We run a space-astronomy programme and need one satellite that finds gamma-ray bursts and studies them before they fade.
With it comes a cradle that holds it lying level on our turnover trolley for transport and test.

1. Quantity: one satellite and one cradle, in one year, with no repeat order.
2. Watch at least 1.7 sr of sky at once, at up to 100 keV, and work out a burst's position on board.
3. Record the burst in gamma rays as well, with a rough direction.
4. Turn 45 degrees onto the burst within five minutes, also after any one actuator has failed.
5. Then follow it in soft X-rays, over a field at least 50 arcminutes wide.
6. Follow it in visible light too, 400 to 1000 nm, in two colours at once: at least 0.10 m² of unobstructed aperture, a field at least 22 arcminutes wide, and pixels no coarser than 0.9 arcsecond.
7. Supply 840 W at 28 V, averaged over sunlight and shadow in low orbit. The Sun always stands behind the instruments.
8. Launcher: 937 clamp-band interface, 945.26 mm over the rim. In launch form the satellite stays inside a cylinder 3.3 m across and 2.6 m high, centred on that interface, and weighs at most 1,050 kg. Loads are 8 g along the axis and 2 g across.
9. No single electrical fault may release anything that unfolds.
10. Radio: S band, X band, and our alert network at 138 MHz.
11. Satellite and cradle together weigh at most 1,600 kg. A crane lifts the satellite on and off.
12. This is a premium product: working first time matters far more than cost.
13. The maker is a precision metal workshop. It can't make optics or detectors, and a single order won't pay for dies or moulds.

## Design

**Finding the burst, then looking at it**

No mirror focuses 100 keV over 1.7 sr, and a bare detector gives no position. So I let a coded mask throw a shadow pattern on a pixel detector. The mask is 540 mm square and stands 460 mm above a 360 mm detector. Rays reach the detector up to atan(450/466) = 44° from the axis, which is 2.0 sr. One mask cell is 540/46 = 11.7 mm, or 1.5°. A burst at eight times the noise should be placed to about an eighth of that, 11 arcminutes. Tantalum 0.6 mm thick passes about 1% at 100 keV.

Three sodium iodide heads, each tilted 30° and spaced 120° apart, record the gamma rays. The ratio of their counts gives the rough direction.

For soft X-rays, one nested nickel shell 200 mm across, 300 long and 0.5 thick would weigh 0.84 kg, and the aperture needs dozens. I buy 25 micropore glass plates of 3 g each and bond them on a milled dome. With a focal length of 1,140 mm, the 19.2 mm detector sees 58 arcminutes. The tube can be aluminium: 10 K moves the focus 0.26 mm, which at f/5.5 spreads a point 0.05 mm, less than a 0.075 mm pixel.

In visible light, 0.9 arcsecond on a 13.5 µm pixel needs at least 3.1 m of focal length. A single mirror that long breaks the 2.6 m limit, so I fold the beam with two mirrors 430 mm apart, for 3,630 mm. Their spacing is critical, because the secondary magnifies an error about 39 times at the detector. In an aluminium barrel, one kelvin would change it by 20 ppm × 430 = 8.6 µm more than the silicon carbide mirrors can follow. That is 0.34 mm of defocus and a blur of three pixels. So the barrel is carbon composite at 3 ppm/K, like the mirrors, and heaters hold the telescope at 20 °C.

A prism splits the colours onto two science CCDs, and ground shims bring both to the same focus. A carriage with two lenses trims it in orbit. Even with the telescope pointing down on the ground, its 1 kg and its springs need about 27 N; the drive gives 150 N. The calibration door and the filter wheel need under 0.02 N m each from steppers rated at 0.4.

All three telescopes are dowelled to one 40 mm sandwich bench with 5 mm skins. The imager's shielded box is already closed, so I don't build walls round it. The bench reaches out past the payload module as an ear, propped by two struts.

**Turning 45° in five minutes**

With its wings open the craft has about 880/12 × (2.0² + 1.3²) = 420 kg m², plus 340 for the wings. Speeding up half the way and braking the other half takes 4 × 0.785/300² × 760 = 0.027 N m and stores 4.0 N m s. Magnetic rods of 100 A m² give only 0.004 N m in the Earth's field, so they just unload the four reaction wheels.

Each wheel is canted 35° from the craft's axis and rated at 0.1 N m. About the worst axis one wheel gives 0.1 × sin 35° = 0.057 N m, so three wheels still make the turn. The flywheel has 0.038 kg m², or 24 N m s at 6,000 rpm. Its rotor of about 4.2 kg puts 330 N on two 6001 bearings at 8 g. The wheels stand on mesh isolators, so they normally run above 2,000 rpm, clear of the isolators' 10 to 22 Hz.

**Structure on the launch ring**

A central tube about 900 mm wide is the usual load path. Inside a bus 1,240 mm wide it leaves 170 mm at each side, and a wheel bracket is 296 wide. I use two shear webs, two sides and two lids instead. Their loads reach the ring through a floor whose core is a solid aluminium grid, because 48 M8 threads need metal. The webs' corner bars stand over the bolt circle.

At 8 g the ring's bolts share 930 × 78.5 = 73 kN, 1.5 kN each. With the centre of mass 1 m ahead, 2 g across adds 4 × 18.2/(48 × 0.882) = 1.7 kN on the worst one. Each lid takes about 6 kN sideways, through nine M6 at the deck: under 700 N each.

**Wings that stay shut, then open**

The craft's rear face, 1.3 m², would carry only about 370 W of cells, and only in sunlight. One wing panel gives 44 V × 6.5 A = 286 W. After shadow and losses I expect 58% of that over an orbit. Four panels average 660 W, six 990 W, so each wing has three. A yoke holds the first panel 1.47 m out, beyond the widest radiator at 1.24 m.

A folded wing weighs about 25 kg. At 2 g across, its centre lies 335 mm from the drive's axis and would put 164 N m on a gear that peaks at 120. So four rods clamp each wing to the bus at 4 kN apiece, and 45° cones take the shear. At 8 g that is 490 N a cone, which tries to part the stack with the same 490 N.

Shape-memory nuts free the rods. Torsion springs open the folds, a damper slows the root, and closed ropes keep the folds in step. One hinge of each fold locates the panel. The other floats 2 mm each way, since 60 K between panels shifts it 1.8 mm. Open, the wing has under 5 kg m² about its drive, so reaching 0.6°/s in a second takes 0.05 N m of the 52 available. Leads run along the hinge axes, where they only twist, and leave through a slip ring.

**Keeping the detectors cold**

With the Sun behind, three white panels on the roof side serve as cold radiators, fed by heat pipes. The roof radiator and near shield have 1.38 m². At -40 °C they emit about 200 W against 114 W from coolers and leaks; the rest is room for heat from the Earth. The roof radiator shrinks 0.8 mm at its corner posts, so these are titanium blades 0.8 thick and 24 long that all face its middle. They bend at about 0.4 GPa, within grade 5 titanium's yield strength of 0.83 GPa.

**Making and assembling one**

With no dies or moulds, panels except the floor are laser-cut skins bonded to bought honeycomb with potted inserts. Most round parts are turned. Hinges and cases are milled, with inside corners that suit an 8 mm cutter. Optics, detectors, cells and qualified electronics are bought.

Wheels go on the floor first, then the equipped webs, ring, deck and sides. The payload module is built apart and bolted to the deck. Lids and wings come last, and taking off one lid opens all three bays. A crane lifts the craft by four removable rings onto a welded steel cradle, where a band clamps the launch ring and four screw props carry the payload end.

**Against the brief**

- Quantity: met; the pieces need some jigs and formers, but no dies or moulds.
- Wide field: met, 2.0 sr against 1.7, once the two handles and the placard on the mask are off. On-board position to be tested.
- Gamma-ray record and rough direction: to be tested.
- Turn: met by calculation, also with one wheel lost: 0.057 N m against the 0.027 needed. Three wheels can't all stay above 2,000 rpm, so they then pass through the isolators' band; how far that shakes the telescopes has to be worked out. A failed power board takes two wheels, and that isn't covered until either board can feed all four.
- X-ray field: met, 58 arcminutes from side to side against 50. The filter wheel's 25 mm openings clip the corners of the detector's square field.
- Visible telescope: aperture 0.12 m² after baffle and spider against 0.10, field 26 arcminutes against 22, pixels 0.77 arcsecond against 0.9, all met. Both colours are covered, but the flint lens passes only about 65% at 400 nm, and focus varies by 0.5 mm across the red channel, a blur of about two pixels at its ends.
- Power: 990 W estimated against 840; to be tested. Each wing has a single drive, and the power left if one jams is still to be calculated.
- Launch interface and envelope: met, 2.9 m across and 2.3 m high, within 3.3 and 2.6.
- Launch mass: to be tested. I estimate 930 kg, which leaves 120 kg for the harness, still unweighed.
- Launch loads: to be tested. The bench with its ear has an estimated first mode of only 48 Hz. Whether it needs stiffer struts depends on your launcher's frequency limit, which I still have to ask for.
- Release safety: not met as drawn. Two separately commanded transistors, an arming plug and a separation switch lie in series. Once the plug and the switch are closed, only the transistors keep the nuts cold, and with both in the feed a single short from 28 V to a release lead would heat them. So each power board must have one transistor in the heaters' feed and the other in their return, which isn't in the model yet. Then a short to 28 V finds the return open, a short to ground finds the feed open, and if one transistor fails closed, the other still holds.
- Radio: all three bands are fitted. There is one 138 MHz antenna, so alert coverage in every attitude is to be tested.
- Cradle: its band clamp and four screw props hold the craft level. How it is fixed to your trolley isn't shown; I need the trolley's fixing points and tilting loads from you.
- Weight on the trolley: to be tested. I estimate 1,430 kg without the harness, of which 500 kg is the cradle.
- Crane lifting: to be tested. Each of the four rings is rated at 1 t, but the threads and bars under them need a proof lift. The slings must hang upright from a spreader frame, which has yet to be designed.
- Cost: not costed.

design.py (build123d, millimetres) builds the pieces and their assembly, and ends with product, the parts list, where each made piece names the folder of its shop programs. Its other words: bodies: what moves as one, the first standing still; joins: how the copies of a body hold; joints: a tree, each at 0 in the pose drawn; stops: copies that meet at the end of a range; couples: gears, screws, belts and cables; springs: their two ends; cables: drawn only; order: each copy with the way it comes from, and how far; show: about six seconds of the product at work; yearly: how many are made in a year; spec: the ratings, loads, sizes and flows of such a product; drives: what moves each axis. Part 1 of 6:

FILE: design.py
"""Gamma-ray burst observatory, wings folded, on the cradle of its turnover trolley."""

import functools
import math
import random
from collections import defaultdict, namedtuple
from contextlib import contextmanager

from build123d import *


# ---------------------------------------------------------------- sizes
# The telescopes look along -y. Heights are from the craft's axis, except those of the stand.
AXIS_Z = 1400

# Payload module and bus
WALL, BENCH, DECK, FLOOR = 20, 40, 25, 30  # sandwich thicknesses
HALF, LOW, TOP = 680, -540, 650
BENCH_Y, DECK_Y, FLOOR_Y = 230, 850, 1650  # bench and floor
BUS_Y, AFT_Y = DECK_Y + DECK, FLOOR_Y + FLOOR
BUS_HALF, BUS_HIGH, WEB_X = 640, 518, 200
RING_D, RING_HIGH, RING_FLANGE, RING_LIP, RING_BOLTS, RING_SPIGOT = 945.26, 80, 10, 8, 441, 3  # rim of the 937 clamp-band launcher interface
RING_FLANK, BAND_GAP, SWITCH_R, SWITCH_LEAD = 15, 2, 400, 330
NEAR_SHIELD = (-310, 715, -360, 100, 770)  # x from, to; y from, to; underside
FAR_SHIELD = (-1240, -262, -420, 100, 715)
ROOF_RADIATOR, RED_COVER_T = (-620, 630, 110, 840, 684), 8
NEAR_POSTS = [(x, 55) for x in (-220, 620)]
FAR_POSTS, FAR_SKIRT = (-75, -300), (-190, -25, 92)  # y of the posts on the imager's upper corners; the blanket round them: y of its middle and its back, depth
ROOF_POSTS = [(x, y) for x in (-420, 150, 420) for y in (160, 806)]
BLADE, BLADE_ROOT, BLADE_SCREWS = (26, 30, 5), 1.5, [(7.5, 9), (-7.5, -9)]  # a post's flanges: across the blade, along it, thick; the radius at its roots
ROOF_BLADE, LONG_BLADE = 0.8, 1.5  # thicknesses
NEAR_MIDDLE, NEAR_STRIP, ARM_T = sum(NEAR_SHIELD[:2]) / 2, 347, 12  # an arm lies in each seam of the near shield's blanket
ARM_FOOT, ARM_TOP = (30, 195), (-175, 70)  # y of an arm's screws
PIPE_D, PIPE_BEND, PIPE_GROOVE, PIPE_SLOT, ROOF_SLOT = 8, 25, 8.2, 12, 16  # heat pipes; slots keep them clear of the warm panels
SADDLE, SADDLE_SCREWS = (60, 30, 12), [(-18, -10), (18, 10)]
CONDENSER_Y, BLUE_JOG, X_RAY_PIPE_X, X_RAY_REST_Y = 720, (140, 300), 260, 450  # the saddles under the roof radiator; z between which the blue pipe steps aft
NEAR_SADDLE, FAR_SADDLE_Y = (330, 70), 50
BAR, BAR_LONG, BAR_HOLDS, BAR_SCREWS, BUS_BARS = 25, 200, (-60, 60), (-85, -35, 35, 85), (-407, 407)  # corner bars
FRONT_HOISTS, REAR_HOISTS, HOIST_D = (-200, 450), (-450, 450), 12  # x of the threads for the hoist rings, at the bench and at the floor
HOIST_FOOT, HOIST_SEAT, HOIST_BITE = 24, 36, 22  # a sleeve's two diameters; the bolt's length in its thread
LID_BARS, LID_HOLDS, LID_SIDE_BARS = (-400, 0, 400), (-60, 0, 60), (1070, 1450)  # x of a bus lid's bars on the deck, their screws, y of its bars on each side
LID_FLOOR_SCREWS = [x for x in range(-600, 601, 80) if all(abs(x - hoist) > 40 for hoist in REAR_HOISTS)]
EAR_BARS, EAR_BAR_LONG, EAR_HOLDS, EAR_SCREWS = (0, 550), 110, (-30, 30), (-45, -15, 15, 45)  # between the far wall and the bench's ear, which carries the imager
STRUT, STRUT_FOOT, STRUT_SCREWS, STRUT_WINDOW = (40, 3), (100, 90, 8), (25, 34), 130  # the ear's struts: tube, foot plate, and the opening for it in the mirror film
STRUT_X, STRUT_Z, STRUT_Y, STRUT_DROP = -950, (40, 510), 705, 150  # x and z on the ear; y on the far wall, and lower by so much, clear of the wing's root
PLUGS_X, PLUGS, PLUG_PLATE, PLUG_SCREWS, PLUG_HOLE = 560, {"Umbilical socket": 50, "Battery plug": 0, "Arming plug": -50}, (70, 170, 10), (25, 75), 24  # behind the floor
FLOOR_PITCH, FLOOR_WINDOW = 64, 56
DOWEL_D, DOWEL_OVER, DOWEL_HOLE = 6, 0.01, 5.98  # an m6 pin in a reamed hole: 0.03 tight
RADIATOR = (225, 735, -440, 475)  # y from, to; z from, to
BENCH_SCREWS, WALL_UNITS_Y = (-420, -160, 100, 450), 660
HARNESS_D, GROMMET_D = 60, 12  # holes for the harness
STUB_LEAD = (-560, 130)
TRACKERS = [((-1000, 230), (0, 0, -1)), ((-790, 595), (-1, 0, 0))]  # behind the bench, beside and above the imager: place, and the way its base faces
TRACKER_LOOKS, TRACKER_OUT, TRACKER_SHEET = 50, 115, (8, 220, 14)  # sheet: thickness, width, bend radius. 50 degrees off the telescopes and 66 apart: the Sun stands behind them
TRACKER_BRACKET = [(-95, TRACKER_SHEET[0] / 2), (0, TRACKER_SHEET[0] / 2), (0, 220)]
TRACKER_CROP = 70  # off a bracket's outer corner, where the far wing's synchronising cable passes as the wing turns
TRACKER_LEADS = [(-700, 139), (-724, 376)]  # where their cables pass the blanket
GOLD_CAPS = [(470, 385), (550, 385), (510, 235)]
FILM_SEAMS, SEAM_WIDE = ((520,), (-315, -120, 45, 230)), 2  # y and z of the joints between the mirror film's sheets
WEB_HOLES, BATTERY_HOLE = [(960, -130), (960, 130)], (1595, 0)
BENCH_HOLES = [(-480, -400), (480, -400)]

# Visible telescope: z runs from the primary's vertex toward the sky
VT_AT, VT_Y = (0, -52), 535
PRIMARY_D, PRIMARY_R, PRIMARY_BACK, PRIMARY_FLAT = 450, 1200, -40, 223  # 440 clear
SECONDARY_D, SECONDARY_Z, SECONDARY_R = 135, 430, 465  # conic constants: -1.14 on the primary, -4.35 here
# Lenses: thickness at the edge, radius in front, radius behind; a hollow face is negative, a flat one None. Flint and crown move together, as an achromat.
# With the mirrors: focal length 3630; 400 to 650 nm focus within 0.2, 650 to 1000 nm within 0.5, and the focus drive moves both 4.2 each way
FLINT, CROWN, FIXED_LENS = (5, 47, -58), (13, -202, -57), (7, 200, None)
SHIM, SHIM_SHEET = 2.6, 3  # shims are ground to suit, between 2.1 and 3
BARREL_D, BARREL_WALL, BAFFLE_WALL, VT_RING_D, VT_RING, VT_BOLTS = 494, 2, 1.5, 530, 10, 256
BASE_Z, BASE_T, SPIDER_Z, BAFFLE_LONG, VANE_BORE, VANES = -70, 20, 479.5, 515.5, 466, 6
PRIMARY_BAFFLE, PRIMARY_BAFFLE_D, SECONDARY_BAFFLE, BOND_GAP = 195, 100, 65, 0.2
BIPOD_T, BIPOD_FOOT, BIPOD_BLADE, BIPOD_LEGS, BIPOD_HEAD = 10, 38, 2.5, (14, 44), (21, 74)
RING_SHOULDER, BARREL_HEATERS = 2, (90, 360)
CAMERA_Z, CAMERA_T, POST_R = -160, 10, 115
GUIDES, LEAD_AT, STOP_AT, LIMIT_AT, DOOR_ARM = [(-52, 52), (52, 52)], (0, 58), (-58, 14), (-56, -20), 62
GUIDE_HOLE, HALL, MAGNET, MAGNET_OUT, HALL_TRIP, HALL_GAP, HEATER_X = 8.05, (8, 12, 6), (4, 10), 2, 2, 1, 200
CARRIAGE_Z, CARRIAGE_T, BUSH_LONG, FOCUS, FOCUS_STOP, LEAD = -128, 26, 40, 2, 2.5, 0.5  # the limit switches trip at 2, the stops meet at 2.5
FOCUS_SPRING = (10.6, 0.8, 8, 42)  # outside, wire, active coils, free length
LENS_D, LENS_GAP, LAST_LENS_D, PRISM, PRISM_LONG = 64, 5, 70, 50, 64
PRISM_Z, PRISM_BOX, PRISM_PLAY, PRISM_RELIEF = 50, 42, 0.05, 8.2  # from the prism's middle: to the camera plate, and to the cameras' seats
CAMERA_LONG, CAMERA_BACK, CAMERA_COLLAR, CAMERA_SCREWS, CAMERA_LEAD = 34, 14, 10, (38.5, 26), -24
CCD, GUIDE_CCD, GUIDE_CCD_X, CCD_T, COOLER_T = 30, 16, 24, 3, 9  # a package is twice as long as wide: image area and store
STEPPER, STEPPER_LONG, STEPPER_HOLES, STEPPER_SHAFT = 28, 62, 23, 26  # NEMA 11 hole pattern; motor, gearhead and encoder

# Coded-mask imager: z runs from the bench toward the sky
IMAGER_AT = (-680, 275)
MASK, MASK_CELLS, MASK_T, MASK_Z, MASK_FRAME, FRAME_T = 540, 46, 0.6, 600, 680, 5
SEAT_T, SEAT_BAYS, SEAT_RIB, LEAD_T, LINING_T = 10, 4, 4, 1, 0.5
IMAGER_BOX, IMAGER_POST, IMAGER_BASE, IMAGER_WALL = 640, 25, 10, 10
RAIL, RAIL_HOLDS, RAIL_SCREWS, POST_SCREWS = (16, 12), (-260, -110, 110, 260), (-200, -60, 60, 200), (70, 210, 350, 490)  # a wall is screwed to two rails and two posts
DETECTOR_Z, SECTOR, COLD_PLATE, COLD_T, FOOT_AT = MASK_Z - 460, (180, 90, 17), 420, 15, 192
IMAGER_NOTCH = (-335, -70)  # corner of the payload module that the imager takes
HANDLE_SPAN, HANDLE_AT, HANDLE_FOOT = 110, 286, 10

# X-ray telescope: z runs from the bench toward the sky
MXT_AT = (125, 525)
OPTIC_Z, OPTIC_T, PLATE, PLATE_PITCH, PLATE_T, MXT_FOCAL = 585, 6, 40, 42, 1.5, 1140
DOME_R, DOME_HIGH, DOME_WIDE = 2 * MXT_FOCAL, 6, 212  # the plates lie on a sphere; they focus half way to its centre
MXT_DISC, MXT_COLLAR, MXT_WINDOW, DISC_T, COLLAR_HIGH = 375, 250, 222, 4, 20
DRUM_D, DRUM_WALL, DRUM_Z, DRUM_FLOOR, TUBE_D, TUBE_WALL, TUBE_Z = 330, 1.5, 242, 8, 200, 2, -500
MXT_PLATE_Z, MXT_PLATE_T, FILTER_R, FILTER_D = OPTIC_Z + DOME_HIGH - MXT_FOCAL - 10, 12, 32, 28
HOME_R, HOME_LEAD, DETECTOR_LEAD = 49, -14, -26  # the filter wheel's home switch, and holes for the leads
COLD_RING, COLD_RING_WALL, SHIELD_WALL = 12, 4, 11  # the camera's insulating ring, and the shield to which it is screwed

# Gamma-ray monitor: foot on the front panel, length of the stalk, direction of the lean
MONITORS = [((520, -298), 200, 30), ((-520, -298), 200, 150), ((0, -392), 290, 270)]
MONITOR_TILT, MONITOR_LONG, STALK_D, STALK_WALL, STALK_PLATE, CRYSTAL = 30, 200, 100, 4, 8, (160, 15)

# Antennas
GUIDE_AT, GUIDE_SECTION, GUIDE_BEND = (748, 280), (16, 32, 1.5), 48
GUIDE_RUNS = [(505, -100), (-452, -262)]  # from the antenna's shelf to where it enters the wall
FEED_AT, FEED_DROP = -24, 22  # the S-band lead leaves the shelf beside the waveguide
FEEDS = [(GUIDE_AT[1], z - math.copysign(FEED_DROP, z)) for z, _ in GUIDE_RUNS]
WALL_LEADS = FEEDS + [(GUIDE_AT[1], z) for _, z in GUIDE_RUNS]
CLAMP_Z = [365, 165, -20, -330]
STUB_T, SCREEN_T = 6, 6
STUB_BRACKET, STUB_SHEET = [(STUB_T / 2, -120), (STUB_T / 2, -STUB_T / 2), (90, -STUB_T / 2)], (STUB_T, 100)
SUN_AT = (-540, 945)
VHF_AT, VHF_BOX, VHF_Y = (315, -110), (150, 110, 5), (-240, 110)

# Wings
PANEL_T, PANEL_PITCH, PANEL_Y, PANEL_HIGH, WING_X = 22, 32, (880, 1640), 1400, 850
YOKE_X = WING_X - PANEL_T / 2 - 3 * PANEL_PITCH
DRIVE_Y, HINGE_OUT, HINGE_LONG, KNUCKLE_R, PIN_D = 925, 22, 84, 15, 10
ROOT_X, ROOT_Y, ROOT_HINGE_Z, ROOT_T = YOKE_X - PANEL_PITCH / 2, DRIVE_Y + PANEL_PITCH / 2, 120, 12
LEAF_BASE, LATCH_AT, PULLEY_Z, PULLEY_R = 6, 8, 50, 15
PULLEY_WIDE, PULLEY_RIM, GUARD_GAP = 8, 1.5, 0.5  # the gap to a rope guard is a third of the rope
GUARD_LEG, GUARD_SCREWS, ROOT_GUARD_SCREWS = (-27, -19, -62), (-32, -54), (-34, -25)
SHEAVE_R, SHEAVE_WIDE, SHEAVE_SPACERS, FAIRLEAD_T, FAIRLEAD_FOOT = 15, 7, (7, 28), 10, 8  # the yoke's synchronising cable runs over two pairs of sheaves
SHEAVES = [(1000, -ROOT_HINGE_Z - PULLEY_Z - SHEAVE_R), (1515, (HINGE_LONG - PANEL_HIGH) / 2 - PULLEY_Z + SHEAVE_R)]
SHEAVE_WRAP = math.atan2(SHEAVES[0][1] - SHEAVES[1][1], SHEAVES[1][0] - SHEAVES[0][0]) + math.asin(2 * SHEAVE_R / math.dist(*SHEAVES))
YOKE_BAR, FAIRLEAD_BASES = PANEL_Y[1] - 100, {"Fairlead": 44, "Long fairlead": 80}
FAIRLEAD_ROOTS, FAIRLEAD_SCREWS = {"Fairlead": (-8, 8), "Long fairlead": (16, 40)}, {"Fairlead": (-15, 15), "Long fairlead": (-33, 9)}  # along the foot
COIL_R, COIL_WIRE, COIL_TURNS, COIL_LONG, COIL_WOUND = 12.5, 2, 11.5, 24.5, 315  # wound by so many degrees when folded: two give 1.8 N m, and 0.8 at an open fold
CROSS_PIN = (3, 24)
TIE_DOWNS = [(y, z) for y in (-190, 190) for z in (-480, 480)]
TIE_TRAVEL, CELL_ROWS, CELL_T, DAMPER_Z = 89, 19, 0.6, -55
TIE_BORE, TIE_KNOB, TIE_CONE, CATCHER_HIGH, CAP_T = 15, 12, (9, 12, 3), 22, 3  # cone: its two radii and its height
TIE_GUIDE, BUFFER_T, TIE_SPRING = (16, 24), 3, (12, 0.8, 24, 142)  # the guide's place in the outer bush; outside, wire, active coils, free length
TIE_END, TIE_KEY, TIE_WASHER, NUT_HIGH = 41, 3, (14, 6.4, 1.5, 1.8), 5.2  # washer: outside, bore, thickness, height under load
DRIVE_R, DRIVE_NOSE = 48, 64
DRIVE_RATIO, DRIVE_RANGE, CABLE_TUBE = 160, 175, (10, 1, -118, 30)  # tube: diameter, wall, from, to

# Reaction wheels
WHEELS = [((415, 270), 90), ((415, -270), 0)]  # place on the floor, direction of the slope
WHEEL_D, WHEEL_CANT, WHEEL_BOLTS, FLYWHEEL_D, HUB_SCREWS, WHEEL_SHEET = 286, 35, 138, 244, 16, 5
WHEEL_BOARD, WHEEL_BOARD_SCREWS, WHEEL_POST_SCREWS, WHEEL_POST_FLANGE, WHEEL_SOCKET = (170, 70), 40, 28, 45, 104
SLOPE = 310
RISE, RUN = SLOPE * math.sin(math.radians(WHEEL_CANT)), SLOPE * math.cos(math.radians(WHEEL_CANT))
WHEEL_BRACKET = [(x, z + WHEEL_SHEET / 2) for x, z in ((-RUN / 2 - 35, 0), (-RUN / 2, 0), (RUN / 2, RISE), (RUN / 2, 0), (RUN / 2 + 40, 0))]  # middle of the sheet
WHEEL_BRACKET_WIDE, BEND_R, ISOLATOR_D, ISOLATOR_HIGH, TRIM_Z = 296, 9, 36, 30, (44, 60)

# Electronics
CASE, CASE_SCREWS, BOARD, BOARD_SCREWS, BOARD_Z, BOARD_T = (190, 140, 40), (87, 62), (150, 100), (70, 45), 8, 1.6
CASE_SOCKETS, SOCKET_Z, PLUG_Y, COMMAND_Y, SWITCH_Y = (-54, -18, 18, 54), 26, 36, 20, -38
WHEEL_INLET, WHEEL_OUTLET = (62, 30), (0, -75)
UNITS = {"Battery": (420, 320, 150), "Power conditioner": (300, 240, 170), "Computer": (260, 220, 150), "Transponder": (220, 160, 90),
         "Data transmitter": (240, 180, 110), "Gyro": (160, 160, 120), "Telescope electronics": (220, 160, 130), "Trigger computer": (260, 200, 140),
         "X-ray data unit": (220, 180, 130), "Monitor electronics": (220, 180, 140), "Sector electronics": (280, 140, 70), "Magnetometer": (90, 60, 40),
         "Mass memory": (260, 220, 130), "Navigation receiver": (220, 160, 100), "Payload computer": (300, 240, 160), "Payload power unit": (260, 220, 160), "Heater controller": (200, 180, 110),
         "Antenna switch": (160, 120, 60), "Platform power unit": (180, 160, 100)}
LUG, SIDE_PLUGGED = 6, ("Battery", "Sector electronics")

# Stand: heights from the floor. The trolley's running gear and tilting drive are left out
BEAM, BEAM_Z, SIDE_X, FRONT_Y, FRONT_HALF = (100, 125, 4), 260, 450, 125, 750
TABLE_Y, TABLE_T, UPRIGHT_TOP = AFT_Y + 2 * RING_HIGH, 12, 1900
DECK_BEAM, DECK_X, DECK_START, DECK_LONG, BEARER_Y = (280, 190, 3), 820, 200, 1500, (300, 1850, 3000)  # two beams in a row
BEARER, BEARER_LONG, REST, UPRIGHT, BRACE, ARM_LONG = (100, 180, 4), 2 * DECK_X - DECK_BEAM[0], (70, 70, 4), (100, 100, 4), (80, 80, 4), 100
PROPS, BOSS_HIGH, BRACE_RUN, BRACE_ANGLE = [(650, FRONT_Y), (550, 810)], 45, 430, 32
PAD_D, PAD_HIGH, PAD_CUP = 100, 45, 10  # the white pad on each prop
TIE_BEAM_HOLES, ARM_BOLTS, EYE_AT = (6, 130, 25), (80, 23), (58, -435)  # count, pitch, diameter; along the arm and from its middle; on a deck beam
STAY_X, STAY_ANGLE, CHEEK = 630, 55, (3, 665, 3000, 3160)  # cheek: thickness, top, and where its top and its foot end

FILM = 1  # thickness of blankets and covers
COVER_LOOP, LOOP_WIDE = [(-75, 0.5), (-50, 0.5), (-30, 35), (30, 35), (50, 0.5), (75, 0.5)], 14
BAG_R, BAG_GORES, BAG_BANDS, BAND_WIDE = 72, 20, (0, 115), 20  # the tapes round the VHF antenna's bag
WIDE_BAG_R, WIDE_BAG_GORES, WIDE_BAG_BAND = 80, 12, 20
EDGE_TAPE, RED_CAP_AT = (160, 8), (661, 530)
SPLIT_X, SPLIT_Z = (IMAGER_NOTCH[0] + 5, 400), (-312, 235)  # seams between the front blankets

ALU, ALU_SHEET, ALU_HARD = "aluminium 6061-T6", "aluminium 5052-H32", "aluminium 7075-T6"
STAINLESS, STEEL, ALLOY, TITANIUM = "stainless steel 304", "mild steel S235", "alloy steel 42CrMo4", "titanium grade 2"
TITANIUM_HARD, GLASS_EPOXY = "titanium grade 5", "G10 laminate"
PITCH = {2.5: 0.45, 3: 0.5, 4: 0.7, 5: 0.8, 6: 1, 8: 1.25, 12: 1.75, 24: 3}
CLEAR = {2.5: 2.9, 3: 3.4, 4: 4.5, 5: 5.5, 6: 6.6, 8: 9, 12: 13.5}
HEAD = {2.5: (4.5, 2), 3: (5.5, 2.5), 4: (7, 3), 5: (8.5, 4), 6: (10, 5), 8: (13, 6), 12: (18, 10)}  # diameter, key
LENGTHS = (6, 8, 10, 12, 16, 20, 25, 30, 35, 40, 45, 50, 55, 60)
BEARINGS = {"6001": (12, 28, 8, 17.1), "6800": (10, 19, 5, 12.9), "6802": (15, 24, 5, 17.9), "6807": (35, 47, 7, 38.3)}  # ISO 15; last: inner ring
SEAT, JOURNAL = 0.02, 0.004  # on the radius: room for the retaining compound round an outer ring, and a k5 shaft in an inner one
X, Y, Z = Vector(1, 0, 0), Vector(0, 1, 0), Vector(0, 0, 1)
UP, DOWN = (Align.CENTER, Align.CENTER, Align.MIN), (Align.CENTER, Align.CENTER, Align.MAX)
FLIP = Rot(0, 180, 0)


# ---------------------------------------------------------------- the parts list and the layout's books
Bore = namedtuple("Bore", "at along d depth pitch")  # a screw's hole in its piece's coordinates; pitch 0: plain
pieces, places, bores = {}, defaultdict(list), defaultdict(list)
bodies, joins, order, joints, stops, couples, springs, drives, cables = defaultdict(list), [], [], [], [], [], [], [], []
open_steps = [order]


def made(name, material, finish, **more):
    """Enters a piece that the shop makes in the parts list."""
    def enter(make):
        pieces[name] = {"folder": make.__name__[5:], "material": material, "finish": finish, **more}
        return make
    return enter


def bought(name, what, finish, grams, **more):
    def enter(make):
        pieces[name] = {"bought": what, "finish": finish, "grams": grams, **more}
        return make
    return enter


def xyz(v):
    return [round(c, 4) + 0.0 for c in v]


def at(x, y, z, up=Z, along=X):
    """A place on the craft."""
    return Plane((x, y, z + AXIS_Z), x_dir=along, z_dir=up).location


def point(place, *local):
    return (place * Pos(*local)).position


def toward(place, local=Z):
    return point(place, *local) - place.position


def circle(r, count, start=0):
    return [(r * math.cos(a), r * math.sin(a)) for a in (math.radians(start + 360 * k / count) for k in range(count))]


def corners(x, y):
    return [(i * x, j * y) for i in (-1, 1) for j in (-1, 1)]


def piece_of(copy):
    return copy.rpartition("-")[0]


def place_of(copy):
    return places[piece_of(copy)][int(copy.rpartition("-")[2]) - 1]


def enter(piece, place, body="craft", **joined):
    """Enters one copy; glue=, press=, weld= ... name what it is joined to."""
    places[piece].append(place)
    copy = f"{piece}-{len(places[piece])}"
    bodies[body].append(copy)
    for how, others in joined.items():
        joins.extend([copy, other, how] for other in ([others] if isinstance(others, str) else others))
    return copy


def step(copies, way, travel=250):
    """way: the side that they come from, or the straight moves that would take them out."""
    move = {"path": [xyz(v) for v in way]} if isinstance(way, list) else {"from": xyz(way), "travel": travel}
    open_steps[-1].append({"put": list(copies), **(move if open_steps[-1] else {})})


def put(piece, place, body="craft", way=Z, travel=250, **joined):
    """Fits one copy, from the side that way names in its own coordinates."""
    copy = enter(piece, place, body, **joined)
    step([copy], toward(place, way), travel)
    return copy


@contextmanager
def aside(name, way, travel=400):
    """What is fitted inside is built on the bench, and then goes in as one."""
    open_steps.append([])
    yield
    order.append({"group": name, "steps": open_steps.pop()})
    step(["@" + name], way, travel)


def bore(copy, place, d, depth, pitch=0):
    """Books a hole from place along its -z in the piece of that copy."""
    local = place_of(copy).inverse() * place
    hole = Bore(tuple(round(c, 3) + 0.0 for c in local.position), tuple(xyz(-toward(local))), d, round(depth, 2), pitch)
    if not any(math.dist(hole.at, h.at) < 0.01 and math.dist(hole.along, h.along) < 0.01 and h.d == d for h in bores[piece_of(copy)]):
        bores[piece_of(copy)].append(hole)


def screw(d, length):
    pieces[f"Screw M{d}x{length}"] = {"bought": f"ISO4762 M{d}x{length}", "finish": "stainless steel"}
    return f"Screw M{d}x{length}"


def screws(d, face, spots, grip, through, into, body="craft", bite=None, sunk=False, travel=None, path=None):
    """Cap screws from face along its -z, through grip millimetres into a thread; sunk heads lie in a potted cup."""
    sink, square = (d + 1) * sunk, abs(toward(face).dot(toward(place_of(into)))) > 0.99
    sheet = sandwiches[piece_of(into)[:-5]][2] if square and piece_of(into).endswith(" core") else 0
    length = next(v for v in LENGTHS if v >= grip - sink + sheet + (bite or 1.5 * d))
    name, fitted = screw(d, length), []
    for spot in spots:
        mouth = face * Pos(*spot)
        for copy in [through] if isinstance(through, str) else through:
            bore(copy, mouth, CLEAR[d], grip)
            if sunk:
                bore(copy, mouth, HEAD[d][0] + 1.5, sink)
        bore(into, mouth * Pos(0, 0, -grip), d, length + sink - grip + 2 * PITCH[d], PITCH[d])
        fitted.append(enter(name, mouth * Pos(0, 0, -sink), body))
    step(fitted, path or toward(face), travel or length + 10)
    return fitted


def dowels(face, spots, grip, through, into):
    """Two pieces that have been aligned are reamed together and pinned."""
    length = 20 if grip < 20 else 50
    name, fitted = f"Dowel {DOWEL_D}x{length}", []
    pieces[name] = {"bought": f"stainless dowel pin ISO 8734 {DOWEL_D} x {length}", "finish": "stainless steel", "grams": round(0.22 * length, 1)}
    for spot in spots:
        bore(through, face * Pos(*spot), DOWEL_HOLE, grip)
        bore(into, face * Pos(*spot, -grip), DOWEL_HOLE, length - grip + 2)
        fitted.append(enter(name, face * Pos(*spot), press=[through, into]))
    step(fitted, toward(face), length + 10)


def set_screw(d, mouth, wall, hub, body):
    """A set screw that ends wall millimetres deep in hub."""
    length = max(v for v in (4, 5, 6, 8, 10, 12) if v <= wall + 0.6)
    name = f"Set screw M{d}x{length}"
    pieces[name] = {"bought": f"ISO4026 M{d}x{length}", "finish": "stainless steel"}
    bore(hub, mouth, d, wall + 1, PITCH[d])
    return put(name, mouth * Pos(0, 0, length - wall), body, travel=length + 10)


def bearing(size, place, housing, shaft_body, housing_body="craft", way=Z):
    """Both rings of a ball bearing; gives the inner one, for its shaft to be pressed in."""
    for ring in ("inner", "outer"):
        pieces[f"Bearing {size} {ring}"] = {"bought": f"BEARING {size}", "finish": "stainless steel", **({"grams": 15} if size == "6807" else {})}
    inner = enter(f"Bearing {size} inner", place, shaft_body)
    step([inner, enter(f"Bearing {size} outer", place, housing_body, glue=housing)], toward(place, way), 100)
    return inner


def hinge(name, on, moves, place, **more):
    joints.append({"name": name, "type": "hinge", "on": on, "moves": moves, "at": xyz(place.position), "axis": xyz(toward(place)), **more})


def slide(name, on, moves, place, **more):
    hinge(name, on, moves, place, **more)
    joints[-1]["type"] = "slide"


def copies(name, shape):
    return [place * shape for place in places[name]]


# ---------------------------------------------------------------- features that many pieces share
def screw_holes(name):
    """Cuts the holes that the layout has booked for a piece; under each thread the tap drill goes on."""
    sizes = defaultdict(list)
    for h in bores[name]:
        mouth = Plane(h.at, z_dir=-Vector(h.along))
        sizes[h.d, h.depth].append(mouth)
        if h.pitch and "folder" in pieces[name]:
            sizes[tap_drill(h), h.depth + 2 * h.pitch].append(mouth)
    for (d, depth), mouths in sizes.items():
        with Locations(*mouths):
            Cylinder(d / 2, depth, align=DOWN, mode=Mode.SUBTRACT)


def tap_drill(hole):
    return round((hole.d - hole.pitch) * 20) / 20


def half_section(points, edge=0.4):
    """The half section (r, z) of a round piece, counter-clockwise, with a lead-in on each square outside corner."""
    broken = []
    for a, b, c in zip(points[-1:] + points, points, points[1:] + points[:1]):
        u, v = Vector(b) - Vector(a), Vector(c) - Vector(b)
        square = edge and b[0] > 0 and abs(u.dot(v)) < 1e-6 and u.cross(v).Z > 0 and min(u.length, v.length) > 2.4 * edge
        broken += [Vector(b) - u.normalized() * edge, Vector(b) + v.normalized() * edge] if square else [Vector(b)]
    with BuildSketch(Plane.XZ) as sketch:
        Polygon(*[(p.X, p.Y) for p in broken], align=None)
    return sketch.sketch


def turned(name, points, edge=0.4):
    with BuildPart() as part:
        revolve(half_section(points, edge), Axis.Z)
        screw_holes(name)
    return part.part


def sleeve(name, outside, inside, z0, z1, edge=0.4):
    return turned(name, [(inside / 2, z0), (outside / 2, z0), (outside / 2, z1), (inside / 2, z1)], edge)


def plate(name, outline, thickness):
    with BuildPart() as part:
        extrude(outline, thickness, dir=Z, clean=False)
        screw_holes(name)
    return part.part


def ring(outside, inside):
    with BuildSketch() as sketch:
        Circle(outside / 2)
        Circle(inside / 2, mode=Mode.SUBTRACT)
    return sketch.sketch


def oblong(x0, x1, y0, y1, radius=2, holes=()):
    """A rectangle with round corners and round holes (x, y, d)."""
    with BuildSketch() as sketch:
        with Locations(((x0 + x1) / 2, (y0 + y1) / 2)):
            RectangleRounded(x1 - x0, y1 - y0, radius) if radius else Rectangle(x1 - x0, y1 - y0)
        for x, y, d in holes:
            with Locations((x, y)):
                Circle(d / 2, mode=Mode.SUBTRACT)
    return sketch.sketch


def perforated(name, outline, openings, thickness):
    """A thin plate with its screw holes and many rectangular openings (x, y, wide, high)."""
    rims = [Wire.make_polygon([(x + i * w / 2, y + j * h / 2) for i, j in ((-1, -1), (-1, 1), (1, 1), (1, -1))]) for x, y, w, h in openings]
    rims += [Wire.make_circle(h.d / 2, Plane((*h.at[:2], 0))) for h in bores[name]]
    with BuildPart() as part:
        extrude(Face(outline.face().outer_wire(), rims), thickness, dir=Z, clean=False)
    return part.part


def window(outside, inside, radius=3):
    with BuildSketch() as sketch:
        RectangleRounded(outside, outside, radius)
        RectangleRounded(inside, inside, radius, mode=Mode.SUBTRACT)
    return sketch.sketch


def box_section(name, section, length, mitres=(0, 0)):
    """A length of box section along z; a mitre moves the cut by x times its tangent."""
    w, h, wall = section
    with BuildPart() as part:
        with BuildSketch(Plane.XY.offset(-w * 2)):
            RectangleRounded(w, h, 2 * wall)
            RectangleRounded(w - 2 * wall, h - 2 * wall, wall, mode=Mode.SUBTRACT)
        extrude(amount=length + w * 4)
        for z, mitre, keep in zip((0, length), mitres, (Keep.TOP, Keep.BOTTOM)):
            split(bisect_by=Plane((0, 0, z), z_dir=(-math.tan(math.radians(mitre)), 0, 1)), keep=keep)
        screw_holes(name)
    return part.part


def folded(name, line, thickness, width, radius=BEND_R):
    """Bent sheet whose middle follows line in XZ."""
    with BuildPart() as part:
        with BuildSketch(Plane.XZ):
            with BuildLine():
                FilletPolyline(*line, radius=radius + thickness / 2)
            trace(line_width=thickness)
        extrude(amount=width / 2, both=True)
        screw_holes(name)
    return part.part


def cap_screw(d, length):
    head, key = HEAD[d]
    with BuildPart() as part:
        revolve(half_section([(0, -length), (0.39 * d, -length), (d / 2, -length + 0.12 * d), (d / 2, 0), (head / 2, 0), (head / 2, 0.9 * d), (0.45 * head, d), (0, d)], 0), Axis.Z)
        with BuildSketch(Plane.XY.offset(d)):
            RegularPolygon(key / 2, 6, major_radius=False)
        extrude(amount=-0.55 * d, mode=Mode.SUBTRACT)
    return part.part


def grub_screw(d, length):
    with BuildPart() as part:
        revolve(half_section([(0, -length), (0.39 * d, -length), (d / 2, -length + 0.12 * d), (d / 2, 0), (0, 0)], 0), Axis.Z)
        with BuildSketch():
            RegularPolygon(d / 4, 6, major_radius=False)
        extrude(amount=-0.52 * d, mode=Mode.SUBTRACT)
    return part.part


def dowel(length):
    return sleeve("", DOWEL_D + DOWEL_OVER, 0, -length, 0, 0.5)


def hex_nut(d, flats, high):
    with BuildPart() as part:
        with BuildSketch():
            RegularPolygon(flats / 2, 6, major_radius=False)
            Circle(d / 2, mode=Mode.SUBTRACT)
        extrude(amount=high)
    return part.part


def bearing_ring(size, which):
    d, outside, wide, race = BEARINGS[size]
    return sleeve("", race, d, 0, wide, 0.3) if which == "inner" else sleeve("", outside, race + 0.1, 0, wide, 0.3)


# ---------------------------------------------------------------- sandwich panels: two skins bonded to honeycomb with potted inserts
sandwiches = {}


def sandwich(name, thickness, sheet=2, finish="aluminium"):
    """Enters a panel's skin and core; the function gives its outline."""
    def enter(outline):
        sandwiches[name] = (outline, thickness, sheet)
        pieces[name + " skin"] = {"folder": name.lower().replace(" ", "_") + "_skin", "material": ALU, "finish": finish}
        pieces[name + " core"] = {"bought": f"aluminium honeycomb 3/16-5056, {thickness - 2 * sheet:g} thick, cut to outline, with potted inserts", "finish": "aluminium"}
        return outline
    return enter


def skin(name):
    outline, thickness, sheet = sandwiches[name]
    widest = defaultdict(float)
    for h in bores[name + " core"]:
        if abs(h.along[2]) > 0.99:
            spot = (round(h.at[0], 2), round(h.at[1], 2))
            widest[spot] = max(widest[spot], CLEAR[round(h.d, 1)] if h.pitch or h.d == DOWEL_HOLE else h.d)
    with BuildPart() as part:
        with BuildSketch():
            add(outline())
            for d in set(widest.values()):
                with Locations(*[spot for spot in widest if widest[spot] == d]):
                    Circle(d / 2, mode=Mode.SUBTRACT)
        extrude(amount=sheet)
    return part.part


def core(name):
    outline, thickness, sheet = sandwiches[name]
    with BuildPart() as part:
        with BuildSketch(Plane.XY.offset(sheet)):
            add(outline())
        extrude(amount=thickness - 2 * sheet)
        screw_holes(name + " core")
    # Core of 72 kg/m3, two adhesive films of 300 g/m2, and 8 g a potted insert
    pieces[name + " core"]["grams"] = round(outline().area * (72e-6 * (thickness - 2 * sheet) + 6e-4) + 8 * len(bores[name + " core"]))
    return part.part


Panel = namedtuple("Panel", "core under over place")


def panel(name, place, body="craft", face=None):
    """Lays a panel up; face names the upper skin where it has another finish."""
    outline, thickness, sheet = sandwiches[name]
    under = put(name + " skin", place, body)
    middle = put(name + " core", place, body, glue=under)
    return Panel(middle, under, put(face or name + " skin", place * Pos(0, 0, thickness - sheet), body, glue=middle), place)


# ---------------------------------------------------------------- blankets and cloth covers, draped along -z
Drape = namedtuple("Drape", "points facets rim")
drapes = {}


def normal(a, b, c):
    u, v = [q - p for p, q in zip(a, b)], [q - p for p, q in zip(a, c)]
    n = (u[1] * v[2] - u[2] * v[1], u[2] * v[0] - u[0] * v[2], u[0] * v[1] - u[1] * v[0])
    return tuple(k / math.hypot(*n) for k in n)


def crumple(rows, closed, flat, depth, crown=None):
    """Facets over rows of points, creased outward by up to depth and never overhanging. flat(j, i) marks what stays put."""
    wide, luck = len(rows[0]), random.Random(len(rows) * len(rows[0]))
    points, facets = [p for row in rows for p in row], []
    for j in range(len(rows) - 1):
        for i in range(wide - (not closed)):
            a, b, c, d = j * wide + i, j * wide + (i + 1) % wide, (j + 1) * wide + (i + 1) % wide, (j + 1) * wide + i
            facets += [(a, b, c), (a, c, d)] if luck.random() < 0.5 else [(a, b, d), (b, c, d)]
    if crown:
        points.append(crown)
        facets += [(len(points) - 1 - wide + i, len(points) - 1 - wide + (i + 1) % wide, len(points) - 1) for i in range(wide)]
    sides = {(f[k - 1], f[k]) for f in facets for k in range(3)}
    rim = sorted(s for s in sides if s[::-1] not in sides)
    edge, around, smooth = {a for a, _ in rim}, defaultdict(list), list(points)
    for f in facets:
        for k in f:
            around[k].append(f)
    for k, p in enumerate(smooth[:len(rows) * wide]):
        if k in edge or flat(k // wide, k % wide):
            continue
        out = [sum(c) / len(around[k]) for c in zip(*(normal(*(smooth[i] for i in f)) for f in around[k]))]
        room = min(math.dist(p, smooth[i]) for f in around[k] for i in f if i != k)
        for _ in range(8):
            shove, lift = [luck.uniform(-0.3, 0.3) * room for _ in range(3)], luck.uniform(0.1, 1) * min(depth, 0.45 * room)
            lift -= sum(s * n for s, n in zip(shove, out))
            points[k] = tuple(round(c + s + lift * n, 2) for c, s, n in zip(p, shove, out))
            tilts = [(normal(*(points[i] for i in f)), normal(*(smooth[i] for i in f))) for f in around[k]]
            if all(n[2] >= 0 and sum(a * b for a, b in zip(n, m)) > 0.8 for n, m in tilts):
                break
            points[k] = p
    return Drape(points, facets, rim)


def quilt(wide, long, pitch=60, depth=14, hem=8):
    """A rectangle about the origin, taped down along its hem."""
    def marks(size):
        count = max(round(size / pitch), 3)
        return [-size / 2, *((size - 2 * hem) * (k / count - 0.5) for k in range(count + 1)), size / 2]
    xs, ys = marks(wide), marks(long)
    return crumple([[(x, y, 0) for x in xs] for y in ys], False, lambda j, i: j in (1, len(ys) - 2) or i in (1, len(xs) - 2), depth)


def reach(outline, angle):
    """How far an outline lies from the axis that way; the outline is a radius, (x0, x1, y0, y1) or a list of corners."""
    if isinstance(outline, (int, float)):
        return outline
    if isinstance(outline, tuple):
        x0, x1, y0, y1 = outline
        outline = [(x0, y0), (x1, y0), (x1, y1), (x0, y1)]
    c, s = math.cos(angle), math.sin(angle)
    sides = [(a[0] * b[1] - a[1] * b[0], c * (b[1] - a[1]) - s * (b[0] - a[0])) for a, b in zip(outline, outline[1:] + outline[:1])]
    return min(moment / facing for moment, facing in sides if facing > 1e-9)


def tent(levels, gores, pitch=55, depth=14, crown=None, taped=(), hem=3):
    """A sleeve through levels (height, outline), open at the top or closed at the height crown. A rectangular foot flares into a flat hem."""
    angles, foot = [2 * math.pi * k / gores for k in range(gores)], levels[0][1]
    if isinstance(foot, tuple):
        for corner in (math.atan2(y, x) % (2 * math.pi) for x in foot[:2] for y in foot[2:]):
            angles[round(corner / (2 * math.pi) * gores) % gores] = corner
    radii = [(z, [reach(outline, a) for a in angles]) for z, outline in levels]
    if isinstance(foot, tuple):
        radii[1:1] = [(z, [reach(tuple(side - math.copysign(hem + z, side) for side in foot), a) for a in angles]) for z in (0, hem)]
        taped = (1, 2, *(k + 2 for k in taped))
    rows, still, last = [], set(), radii[0][1]
    for k, ((z0, a), (z1, b)) in enumerate(zip(radii, radii[1:] + radii[-1:])):
        count = max(round(math.hypot(z1 - z0, sum(a) / gores - sum(b) / gores) / pitch), 1)
        if k in taped:
            still.add(len(rows))
        for t in (n / count for n in range(count)):
            last = [min(p + (q - p) * t, r) for p, q, r in zip(a, b, last)]
            rows.append([(round(r * math.cos(w), 3), round(r * math.sin(w), 3), z0 + (z1 - z0) * t) for r, w in zip(last, angles)])
    return crumple(rows, True, lambda j, i: j in still, depth, crown and (0, 0, crown))


def blanket(name, finish="silver", **more):
    """Enters a draped piece; the function gives its inner surface."""
    def enter(surface):
        drapes[name] = functools.cache(surface)
        pieces[name] = {"folder": name.lower().replace(" ", "_").replace("-", "_"), "material": "fabric", "finish": finish, **more}
        return surface
    return enter


@functools.cache
def outer_face(name):
    """The points of a drape's outside; at the rim they stay in the plane in which it is trimmed."""
    points, facets, rim = drapes[name]()
    normals, edge, outer = defaultdict(list), {a for a, _ in rim}, []
    for f in facets:
        for k in f:
            normals[k].append(Vector(normal(*(points[i] for i in f))))
    for k, p in enumerate(points):
        way = sum(normals[k], Vector())
        if k in edge:
            way = Z if way.normalized().Z > 0.99 else Vector(way.X, way.Y, 0)
        leans = [way.normalized().dot(n) for n in normals[k]]
        outer.append(tuple(Vector(p) + way.normalized() * FILM * 2 / (min(leans) + max(leans))))
    return outer


def faceted(faces):
    return Solid(Shell([Face(Wire.make_polygon(f)) for f in faces])).fix()


def draped(name):
    (inner, facets, rim), outer = drapes[name](), outer_face(name)
    faces = [[outer[k] for k in f] for f in facets] + [[inner[k] for k in f[::-1]] for f in facets]
    faces += [f for a, b in rim for f in ([inner[a], inner[b], outer[b]], [inner[a], outer[b], outer[a]])]
    with BuildPart() as part:
        add(faceted(faces), clean=False)
    return part.part


def stick_on(piece, cover, spots, size):
    """Sticks small flat things on a blanket, each on the free facet nearest its spot that has room for it."""
    outer, seats = outer_face(piece_of(cover)), []
    for f in drapes[piece_of(cover)]().facets:
        a, b, c = (Vector(outer[k]) for k in f)
        sides = [(b - c).length, (c - a).length, (a - b).length]
        if (b - a).cross(c - a).length / sum(sides) > size / 2:
            along = max((b - c, c - a, a - b), key=lambda v: v.length)
            seats.append(Plane((a * sides[0] + b * sides[1] + c * sides[2]) / sum(sides), x_dir=along, z_dir=(b - a).cross(c - a)))
    for spot in spots:
        seat = seats.pop(min(range(len(seats)), key=lambda k: (seats[k].origin - Vector(spot)).length))
        put(piece, place_of(cover) * seat.location, travel=5, glue=cover)


# ---------------------------------------------------------------- structure
INSIDE, BENCH_BACK, HOIST_Y = HALF - WALL, BENCH_Y + BENCH, BENCH_Y - BAR / 2
HOIST_LONG = ROOF_RADIATOR[4] + WALL + RED_COVER_T + 1 - (TOP - WALL)
STRUT_RUN = Vector(-HALF - STRUT_FOOT[2] - STRUT_X, STRUT_Y - BENCH_BACK - STRUT_FOOT[2], -STRUT_DROP)
STRUT_AXES = Plane((0, 0, 0), x_dir=STRUT_RUN.cross(Y).cross(STRUT_RUN), z_dir=STRUT_RUN)
pipe_runs, roof_slots = {}, []  # each heat pipe's corners, and where three of them pass the roof
SWITCH_LEADS = [(0, SWITCH_LEAD), (0, -SWITCH_LEAD)]


def payload_bulkhead(telescope_d):
    """The section inside the payload module's walls, with the telescope's hole and the X-ray tube's notch."""
    with BuildSketch() as sketch:
        add(oblong(-INSIDE, INSIDE, LOW + WALL, TOP - WALL, 0, [(*VT_AT, telescope_d)]))
        with Locations((MXT_AT[0], MXT_AT[1] + 100)):
            SlotCenterToCenter(200, TUBE_D + 6, rotation=90, mode=Mode.SUBTRACT)
    return sketch.sketch


@sandwich("Front panel", WALL)
def front_panel():
    with BuildSketch() as sketch:
        add(payload_bulkhead(BARREL_D + 8))
        add(oblong(-2 * HALF, IMAGER_NOTCH[0], IMAGER_NOTCH[1], 2 * TOP, 10), mode=Mode.SUBTRACT)
        with Locations(*[foot for foot, _, _ in MONITORS]):
            Circle(HARNESS_D / 2, mode=Mode.SUBTRACT)
    return sketch.sketch


@sandwich("Bench", BENCH, 5)
def bench():
    (x, z), post = IMAGER_AT, (IMAGER_BOX - IMAGER_POST) / 2
    with BuildSketch() as sketch:
        add(payload_bulkhead(VT_RING_D + 10))
        with Locations((x, z)):
            RectangleRounded(IMAGER_BOX + 30, IMAGER_BOX + 30, 10)
            RectangleRounded(2 * FOOT_AT + 30, 2 * FOOT_AT + 30, 20, mode=Mode.SUBTRACT)
            with Locations(*corners(post, post)):
                Circle(8, mode=Mode.SUBTRACT)  # room for the heads under the imager's posts
        with Locations(*BENCH_HOLES):
            Circle(HARNESS_D / 2, mode=Mode.SUBTRACT)
    return sketch.sketch


@sandwich("Near wall", WALL)
def near_wall():
    return oblong(0, DECK_Y, LOW, TOP, 0, [(*spot, GROMMET_D) for spot in WALL_LEADS])


@sandwich("Far wall", WALL)
def far_wall():
    with BuildSketch() as sketch:
        add(oblong(0, DECK_Y, LOW, TOP, 0))
        add(oblong(-DECK_Y, BENCH_BACK, IMAGER_NOTCH[1], 2 * TOP, 2), mode=Mode.SUBTRACT)  # the bench's ear stands on this edge
    return sketch.sketch


@sandwich("Roof", WALL)
def roof():
    with BuildSketch() as sketch:
        add(oblong(-INSIDE, INSIDE, 0, DECK_Y, 0, [(x, HOIST_Y, HOIST_FOOT + 1) for x in FRONT_HOISTS]))
        with Locations(*[(x, y + DECK_Y / 2) for x, y in roof_slots]):
            SlotCenterToCenter(DECK_Y, ROOF_SLOT, rotation=90, mode=Mode.SUBTRACT)  # open to the rear, where the heat pipes go in
        with Locations((MXT_AT[0], BENCH_Y - 5)):
            RectangleRounded(300, 18, 3, mode=Mode.SUBTRACT)  # the X-ray telescope's flange stands in it
    return sketch.sketch


@sandwich("Belly", WALL)
def belly():
    return oblong(-INSIDE, INSIDE, 0, DECK_Y, 0, [(VHF_AT[0], 60, 16), (*STUB_LEAD, GROMMET_D)])


@sandwich("Deck", DECK, 3)
def deck():
    return oblong(-HALF, HALF, LOW, TOP, 0, [(0, VT_AT[1], 280), (MXT_AT[0], MXT_AT[1] - FILTER_R, 46)])  # for the harness, and for the filter wheel's motor


@sandwich("Floor", FLOOR, 5)
def floor():
    return oblong(-BUS_HALF, BUS_HALF, -BUS_HIGH, BUS_HIGH, 0)


@sandwich("Bus side", WALL, finish="black paint")
def bus_side():
    leads = [(sum(PANEL_Y) / 2 + y, z, GROMMET_D) for y, z in TIE_DOWNS]
    return oblong(BUS_Y, FLOOR_Y, -BUS_HIGH, BUS_HIGH, 0, [(DRIVE_Y, 0, DRIVE_NOSE + 1), *leads])


@sandwich("Bus lid", WALL)
def bus_lid():
    with BuildSketch() as sketch:
        add(oblong(-BUS_HALF, BUS_HALF, BUS_Y, AFT_Y, 0, [(*SUN_AT, GROMMET_D)]))
        with Locations(*[(x, AFT_Y) for x in REAR_HOISTS]):
            SlotCenterToCenter(FLOOR, HOIST_FOOT + 1, rotation=90, mode=Mode.SUBTRACT)  # the hoist sleeves stand on the floor's edge
    return sketch.sketch


@sandwich("Shear web", WALL)
def shear_web():
    return oblong(BUS_Y, FLOOR_Y, -BUS_HIGH, BUS_HIGH, 0, [(*hole, HARNESS_D * 1.5) for hole in WEB_HOLES] + [(*BATTERY_HOLE, HARNESS_D)])


# The two shields and the panel over the roof are the cold radiators. They face away from the Sun and stand on titanium blades and posts
@sandwich("Near shield", WALL, 1.5, "white paint")  # 0.47 m2; it shares the X-ray cooler's 29 W, and 14 W of leak, with the roof radiator
def near_shield():
    return oblong(*NEAR_SHIELD[:4], 3)


@sandwich("Far shield", WALL, 1.5, "white paint")  # 0.51 m2 for the imager's detector plane, which its heat pipe holds at -20 C
def far_shield():
    return oblong(*FAR_SHIELD[:4], 3)


def roof_radiator_outline():
    return oblong(*ROOF_RADIATOR[:4], 3, [(x, HOIST_Y, 40) for x in FRONT_HOISTS])


@sandwich("Roof radiator", WALL, 1.5, "white paint")  # 0.9 m2 for the visible telescope's two coolers, 58 W, and 13 W of leak: both are at about -40 C
def roof_radiator():
    return roof_radiator_outline()


@sandwich("Yoke", PANEL_T, 0.5, "black paint")
def yoke():
    root, bar, tip, high = ROOT_Y + HINGE_OUT, YOKE_BAR, PANEL_Y[1], PANEL_HIGH / 2
    half = [(root, ROOT_HINGE_Z + HINGE_LONG / 2), (root + 60, ROOT_HINGE_Z + HINGE_LONG / 2), (bar, 440), (bar, high), (tip, high)]
    with BuildSketch() as sketch:
        Polygon(*[(y, -z) for y, z in half], *half[::-1], align=None)
        with BuildSketch(mode=Mode.SUBTRACT) as cutout:
            Polygon((root + 100, -70), (bar, -330), (bar, 330), (root + 100, 70), align=None)
            fillet(cutout.vertices(), 30)
    return sketch.sketch


@sandwich("Wing panel", PANEL_T, 0.5, "black paint")
def wing_panel():
    wide = PANEL_Y[1] - PANEL_Y[0]
    return oblong(-wide / 2, wide / 2, -PANEL_HIGH / 2, PANEL_HIGH / 2, 0, [(*spot, 30.2) for spot in TIE_DOWNS])


pieces["Wing panel face"] = {**pieces["Wing panel skin"], "finish": "#b9b2a4 paint"}  # insulated for the cells


def make_front_panel_skin():
    return skin("Front panel")


def make_front_panel_core():
    return core("Front panel")


def make_bench_skin():
    return skin("Bench")


def make_bench_core():
    return core("Bench")


def make_near_wall_skin():
    return skin("Near wall")


def make_near_wall_core():
    return core("Near wall")


def make_far_wall_skin():
    return skin("Far wall")


def make_far_wall_core():
    return core("Far wall")


def make_roof_skin():
    return skin("Roof")


def make_roof_core():
    return core("Roof")


def make_belly_skin():
    return skin("Belly")


def make_belly_core():
    return core("Belly")


def make_deck_skin():
    return skin("Deck")


def make_deck_core():
    return core("Deck")


def make_floor_skin():
    return skin("Floor")

@made("Floor core", ALU, "aluminium")
def make_floor_core():
    """A grid of solid plate, which carries the webs and the sides to the launch ring. It has no window where they or a screw need metal."""
    outline, thickness, sheet = sandwiches["Floor"]
    cells = [(i * FLOOR_PITCH, j * FLOOR_PITCH) for i in range(-9, 10) for j in range(-7, 8)]
    cells = [(x, z) for x, z in cells if abs(math.hypot(x, z) - RING_BOLTS) > 0.8 * FLOOR_WINDOW and abs(abs(x) - WEB_X) > FLOOR_WINDOW / 2]
    with BuildPart() as part:
        with BuildSketch(Plane.XY.offset(sheet)):
            add(outline())
            with Locations(*[c for c in cells if all(max(abs(c[0] - x), abs(c[1] - z)) > FLOOR_WINDOW / 2 + 10 for x, z in floor_fixings)]):
                RectangleRounded(FLOOR_WINDOW, FLOOR_WINDOW, 6, mode=Mode.SUBTRACT)
        extrude(amount=thickness - 2 * sheet)
        screw_holes("Floor core")
    return part.part


def make_bus_side_skin():
    return skin("Bus side")


def make_bus_side_core():
    return core("Bus side")


def make_bus_lid_skin():
    return skin("Bus lid")


def make_bus_lid_core():
    return core("Bus lid")


def make_shear_web_skin():
    return skin("Shear web")


def make_shear_web_core():
    return core("Shear web")


def make_near_shield_skin():
    return skin("Near shield")


def make_near_shield_core():
    return core("Near shield")


def make_far_shield_skin():
    return skin("Far shield")


def make_far_shield_core():
    return core("Far shield")


def make_roof_radiator_skin():
    return skin("Roof radiator")


def make_roof_radiator_core():
    return core("Roof radiator")


def make_yoke_skin():
    return skin("Yoke")


def make_yoke_core():
    return core("Yoke")


def make_wing_panel_skin():
    return skin("Wing panel")


def make_wing_panel_core():
    return core("Wing panel")


def flank(inward):
    """The thickness of a ring's lip, that far in from its rim."""
    return RING_LIP + inward * math.tan(math.radians(RING_FLANK))


def band_ring(name, spigot=0):
    r = RING_D / 2
    inside = [(r - 19.1, RING_HIGH), (r - 19.1, RING_HIGH + spigot), (r - 23, RING_HIGH + spigot), (r - 23, RING_FLANGE)] if spigot else [(r - 19, RING_HIGH), (r - 19, RING_FLANGE)]
    return turned(name, [(r - 44, 0), (r - 12, 0), (r - 12, RING_HIGH - flank(12)), (r, RING_HIGH - flank(0)), (r, RING_HIGH), *inside, (r - 44, RING_FLANGE)], 0)


@made("Launch ring", ALU_HARD, "aluminium")
def make_launch_ring():
    return band_ring("Launch ring")


@made("Adapter ring", ALU_HARD, "white paint")
def make_adapter_ring():
    return band_ring("Adapter ring", RING_SPIGOT)  # the spigot centres the launch ring


def corner_bar(name, long=BAR_LONG):
    """Solid bar in the corner between two panels: its -y face is bonded and screwed to one, and the other is screwed to its -x face."""
    with BuildPart() as part:
        Box(BAR, BAR, long)
        screw_holes(name)
    return part.part


@made("Corner bar", ALU, "aluminium")
def make_corner_bar():
    return corner_bar("Corner bar")


@made("Hoist bar", ALU, "aluminium")
def make_hoist_bar():
    return corner_bar("Hoist bar")


@made("Ear bar", ALU, "aluminium")
def make_ear_bar():
    return corner_bar("Ear bar", EAR_BAR_LONG)


@made("Lid bar", ALU, "aluminium")  # it is only screwed, over the heads of the belly's screws
def make_lid_bar():
    return corner_bar("Lid bar")


@made("Ear strut", ALU, "aluminium")
def make_ear_strut():
    """Its ends are cut parallel to the bench and to the far wall."""
    (d, wall), long = STRUT, STRUT_RUN.length
    with BuildPart() as part:
        with BuildSketch(Plane.XY.offset(-2 * d)):
            add(ring(d, d - 2 * wall))
        extrude(amount=long + 4 * d)
        for z, way, keep in ((0, Y, Keep.TOP), (long, X, Keep.BOTTOM)):
            split(bisect_by=Plane((0, 0, z), z_dir=STRUT_AXES.to_local_coords(way)), keep=keep)
    return part.part


@bought("Strut wrap", "multilayer blanket tape, wound on a 40 tube", "#c9ccd0 fabric", 30)  # it keeps the strut within 2 K of the panels, in Sun and shadow
def make_strut_wrap():
    d = STRUT[0]
    return sleeve("", d + 2 * FILM, d + 0.1, 0, round(STRUT_RUN.length) - 2 * d, 0)


@made("Strut foot", ALU, "aluminium")
def make_strut_foot():
    long, wide, thick = STRUT_FOOT
    return plate("Strut foot", oblong(-long / 2, long / 2, -wide / 2, wide / 2, 10, [(0, 0, 10)]), thick)  # the tube breathes through the hole


@made("Hoist sleeve", STAINLESS, "stainless steel")  # it stands on solid metal and reaches past the honeycomb; it comes off with its ring before launch
def make_hoist_sleeve():
    r, foot, seat = CLEAR[HOIST_D] / 2, HOIST_FOOT / 2, HOIST_SEAT / 2
    return turned("", [(r, 0), (foot, 0), (foot, WALL + 2), (seat, WALL + 2 + seat - foot), (seat, HOIST_LONG), (r, HOIST_LONG)])


@bought("Hoist ring", f"swivel hoist ring M12, 1 t, with its bolt {HOIST_LONG + HOIST_BITE} long under the seat", "blackened steel", 380,
        threads=[{"male": True, "d": HOIST_D, "pitch": PITCH[HOIST_D], "from": [0, 0, 12 - HOIST_LONG], "to": [0, 0, -HOIST_LONG - HOIST_BITE]}])
def make_hoist_ring():
    r, seat, tip = HOIST_D / 2, HOIST_SEAT / 2, -HOIST_LONG - HOIST_BITE
    with BuildPart() as part:
        revolve(half_section([(0, tip), (r, tip), (r, 0), (seat, 0), (seat, 22), (0, 22)], 1), Axis.Z)
        with BuildSketch(Plane.XY.offset(22)):
            RegularPolygon(9, 6, major_radius=False)
        extrude(amount=7.5)
        with Locations((0, 0, 40)):
            Torus(30, 6, rotation=(0, 90, 0))
    return part.part


def blade(name, high, web):
    """A post that is stiff along y and z, and gives along x as the cold panel on it shrinks."""
    wide, long, flange = BLADE
    with BuildPart() as part:
        with BuildSketch(Plane.XZ):
            Rectangle(wide, high, align=(Align.CENTER, Align.MIN))
            with Locations(*[(sign * (web + wide) / 2, high / 2) for sign in (1, -1)]):
                RectangleRounded(wide, high - 2 * flange, BLADE_ROOT, mode=Mode.SUBTRACT)
        extrude(amount=long / 2, both=True)
        screw_holes(name)
    return part.part


@made("Long post", TITANIUM_HARD, "titanium")
def make_long_post():
    return blade("Long post", NEAR_SHIELD[4] - TOP, LONG_BLADE)


@made("Short post", TITANIUM, "titanium")
def make_short_post():
    return sleeve("Short post", 14, 0, 0, FAR_SHIELD[4] - IMAGER_AT[1] - IMAGER_BOX / 2 - IMAGER_WALL)


@made("Roof post", TITANIUM_HARD, "titanium")  # 65 K bend a corner blade 0.8, with 120 N and 420 MPa; the six leak 3 W
def make_roof_post():
    return blade("Roof post", ROOF_RADIATOR[4] - TOP, ROOF_BLADE)


@made("Shield arm", TITANIUM_HARD, "titanium")  # it reaches forward under the near shield, past its centre of mass
def make_shield_arm():
    high, nose, toe, back, heel = NEAR_SHIELD[4] - TOP, ARM_TOP[0] - 15, ARM_FOOT[0] - 20, NEAR_SHIELD[3] - 5, ARM_FOOT[1] + 15
    with BuildSketch() as sketch:
        Polygon((toe, 0), (heel, 0), (heel, 22), (back, 22), (back, high), (nose, high), (nose, high - 20), (toe, high - 20), align=None)
        fillet(sketch.vertices(), 4)
        add(oblong(toe + 18, back - 18, 26, high - 26, 8), mode=Mode.SUBTRACT)
    return plate("Shield arm", sketch.sketch, ARM_T)


def saddle(name):
    """It is laid over a heat pipe, which is potted in its open groove, flush with the face that is screwed down."""
    long, wide, high = SADDLE
    with BuildPart() as part:
        with BuildSketch(Plane.YZ):
            Rectangle(wide, high, align=(Align.CENTER, Align.MIN))
            SlotCenterToCenter(PIPE_GROOVE, PIPE_GROOVE, rotation=90, mode=Mode.SUBTRACT)
        extrude(amount=long / 2, both=True)
        screw_holes(name)
    return part.part


@made("Pipe saddle", ALU, "aluminium")
def make_pipe_saddle():
    return saddle("Pipe saddle")


@made("Radiator saddle", ALU, "aluminium")  # tapped, for screws through the radiator
def make_radiator_saddle():
    return saddle("Radiator saddle")


def heat_pipe(name):
    """Its wick and vapour space are not drawn; outside the walls it is wrapped in blanket."""
    start, bend, *_ = run = pipe_runs[name]
    with BuildPart() as part:
        with BuildLine():
            FilletPolyline(*run, radius=PIPE_BEND)
        with BuildSketch(Plane(start, z_dir=Vector(bend) - Vector(start))):
            Circle(PIPE_D / 2)
        sweep()
    return part.part


HEAT_PIPE = "grooved aluminium-ammonia heat pipe 8 x {}, 40 W at -40 C, bent to R 25 by its supplier"


@bought("Red heat pipe", HEAT_PIPE.format(900), "aluminium", 80)
def make_red_heat_pipe():
    return heat_pipe("Red heat pipe")


@bought("Blue heat pipe", HEAT_PIPE.format(925), "aluminium", 85)
def make_blue_heat_pipe():
    return heat_pipe("Blue heat pipe")


@bought("X-ray heat pipe", HEAT_PIPE.format(1165), "aluminium", 105)
def make_x_ray_heat_pipe():
    return heat_pipe("X-ray heat pipe")


@bought("Imager heat pipe", HEAT_PIPE.format(560), "aluminium", 50)
def make_imager_heat_pipe():
    return heat_pipe("Imager heat pipe")


@made("Roof cover", "acrylic", "#c8372d plastic")  # it comes off before launch
def make_roof_cover():
    return plate("Roof cover", roof_radiator_outline(), RED_COVER_T)


@made("Shield cover", "acrylic", "black plastic")
def make_shield_cover():
    x0, x1, y0, y1, _ = NEAR_SHIELD
    return plate("Shield cover", oblong(x0, x1 - 20, y0 - 25, y1, 4), 10)


@bought("Handle", "bow handle, 110 centres, screwed from the front", "black plastic", 45)
def make_handle():
    with BuildPart() as part:
        with BuildSketch(Plane.XZ) as side:
            Trapezoid(HANDLE_SPAN - 14, 42, 75, align=(Align.CENTER, Align.MIN))
            fillet(side.vertices().group_by(Axis.Y)[-1], 14)
            Trapezoid(HANDLE_SPAN - 38, 30, 75, align=(Align.CENTER, Align.MIN), mode=Mode.SUBTRACT)
            with Locations((-HANDLE_SPAN / 2 + 3, HANDLE_FOOT / 2), (HANDLE_SPAN / 2 - 3, HANDLE_FOOT / 2)):
                Rectangle(24, HANDLE_FOOT)
        extrude(amount=10, both=True)
        screw_holes("Handle")
    return part.part


def cable_bush(long, hole=GROMMET_D):
    r = hole / 2
    return turned("", [(r - 1.5, -long), (r - 0.05, -long), (r - 0.05, 0), (r + 2, 0), (r + 2, 1.5), (r - 1.5, 1.5)])


@bought("Wide grommet", "flanged PTFE cable bush 16 x 13 x 25", "white plastic", 5)
def make_wide_grommet():
    return cable_bush(WALL + VHF_BOX[2], 16)
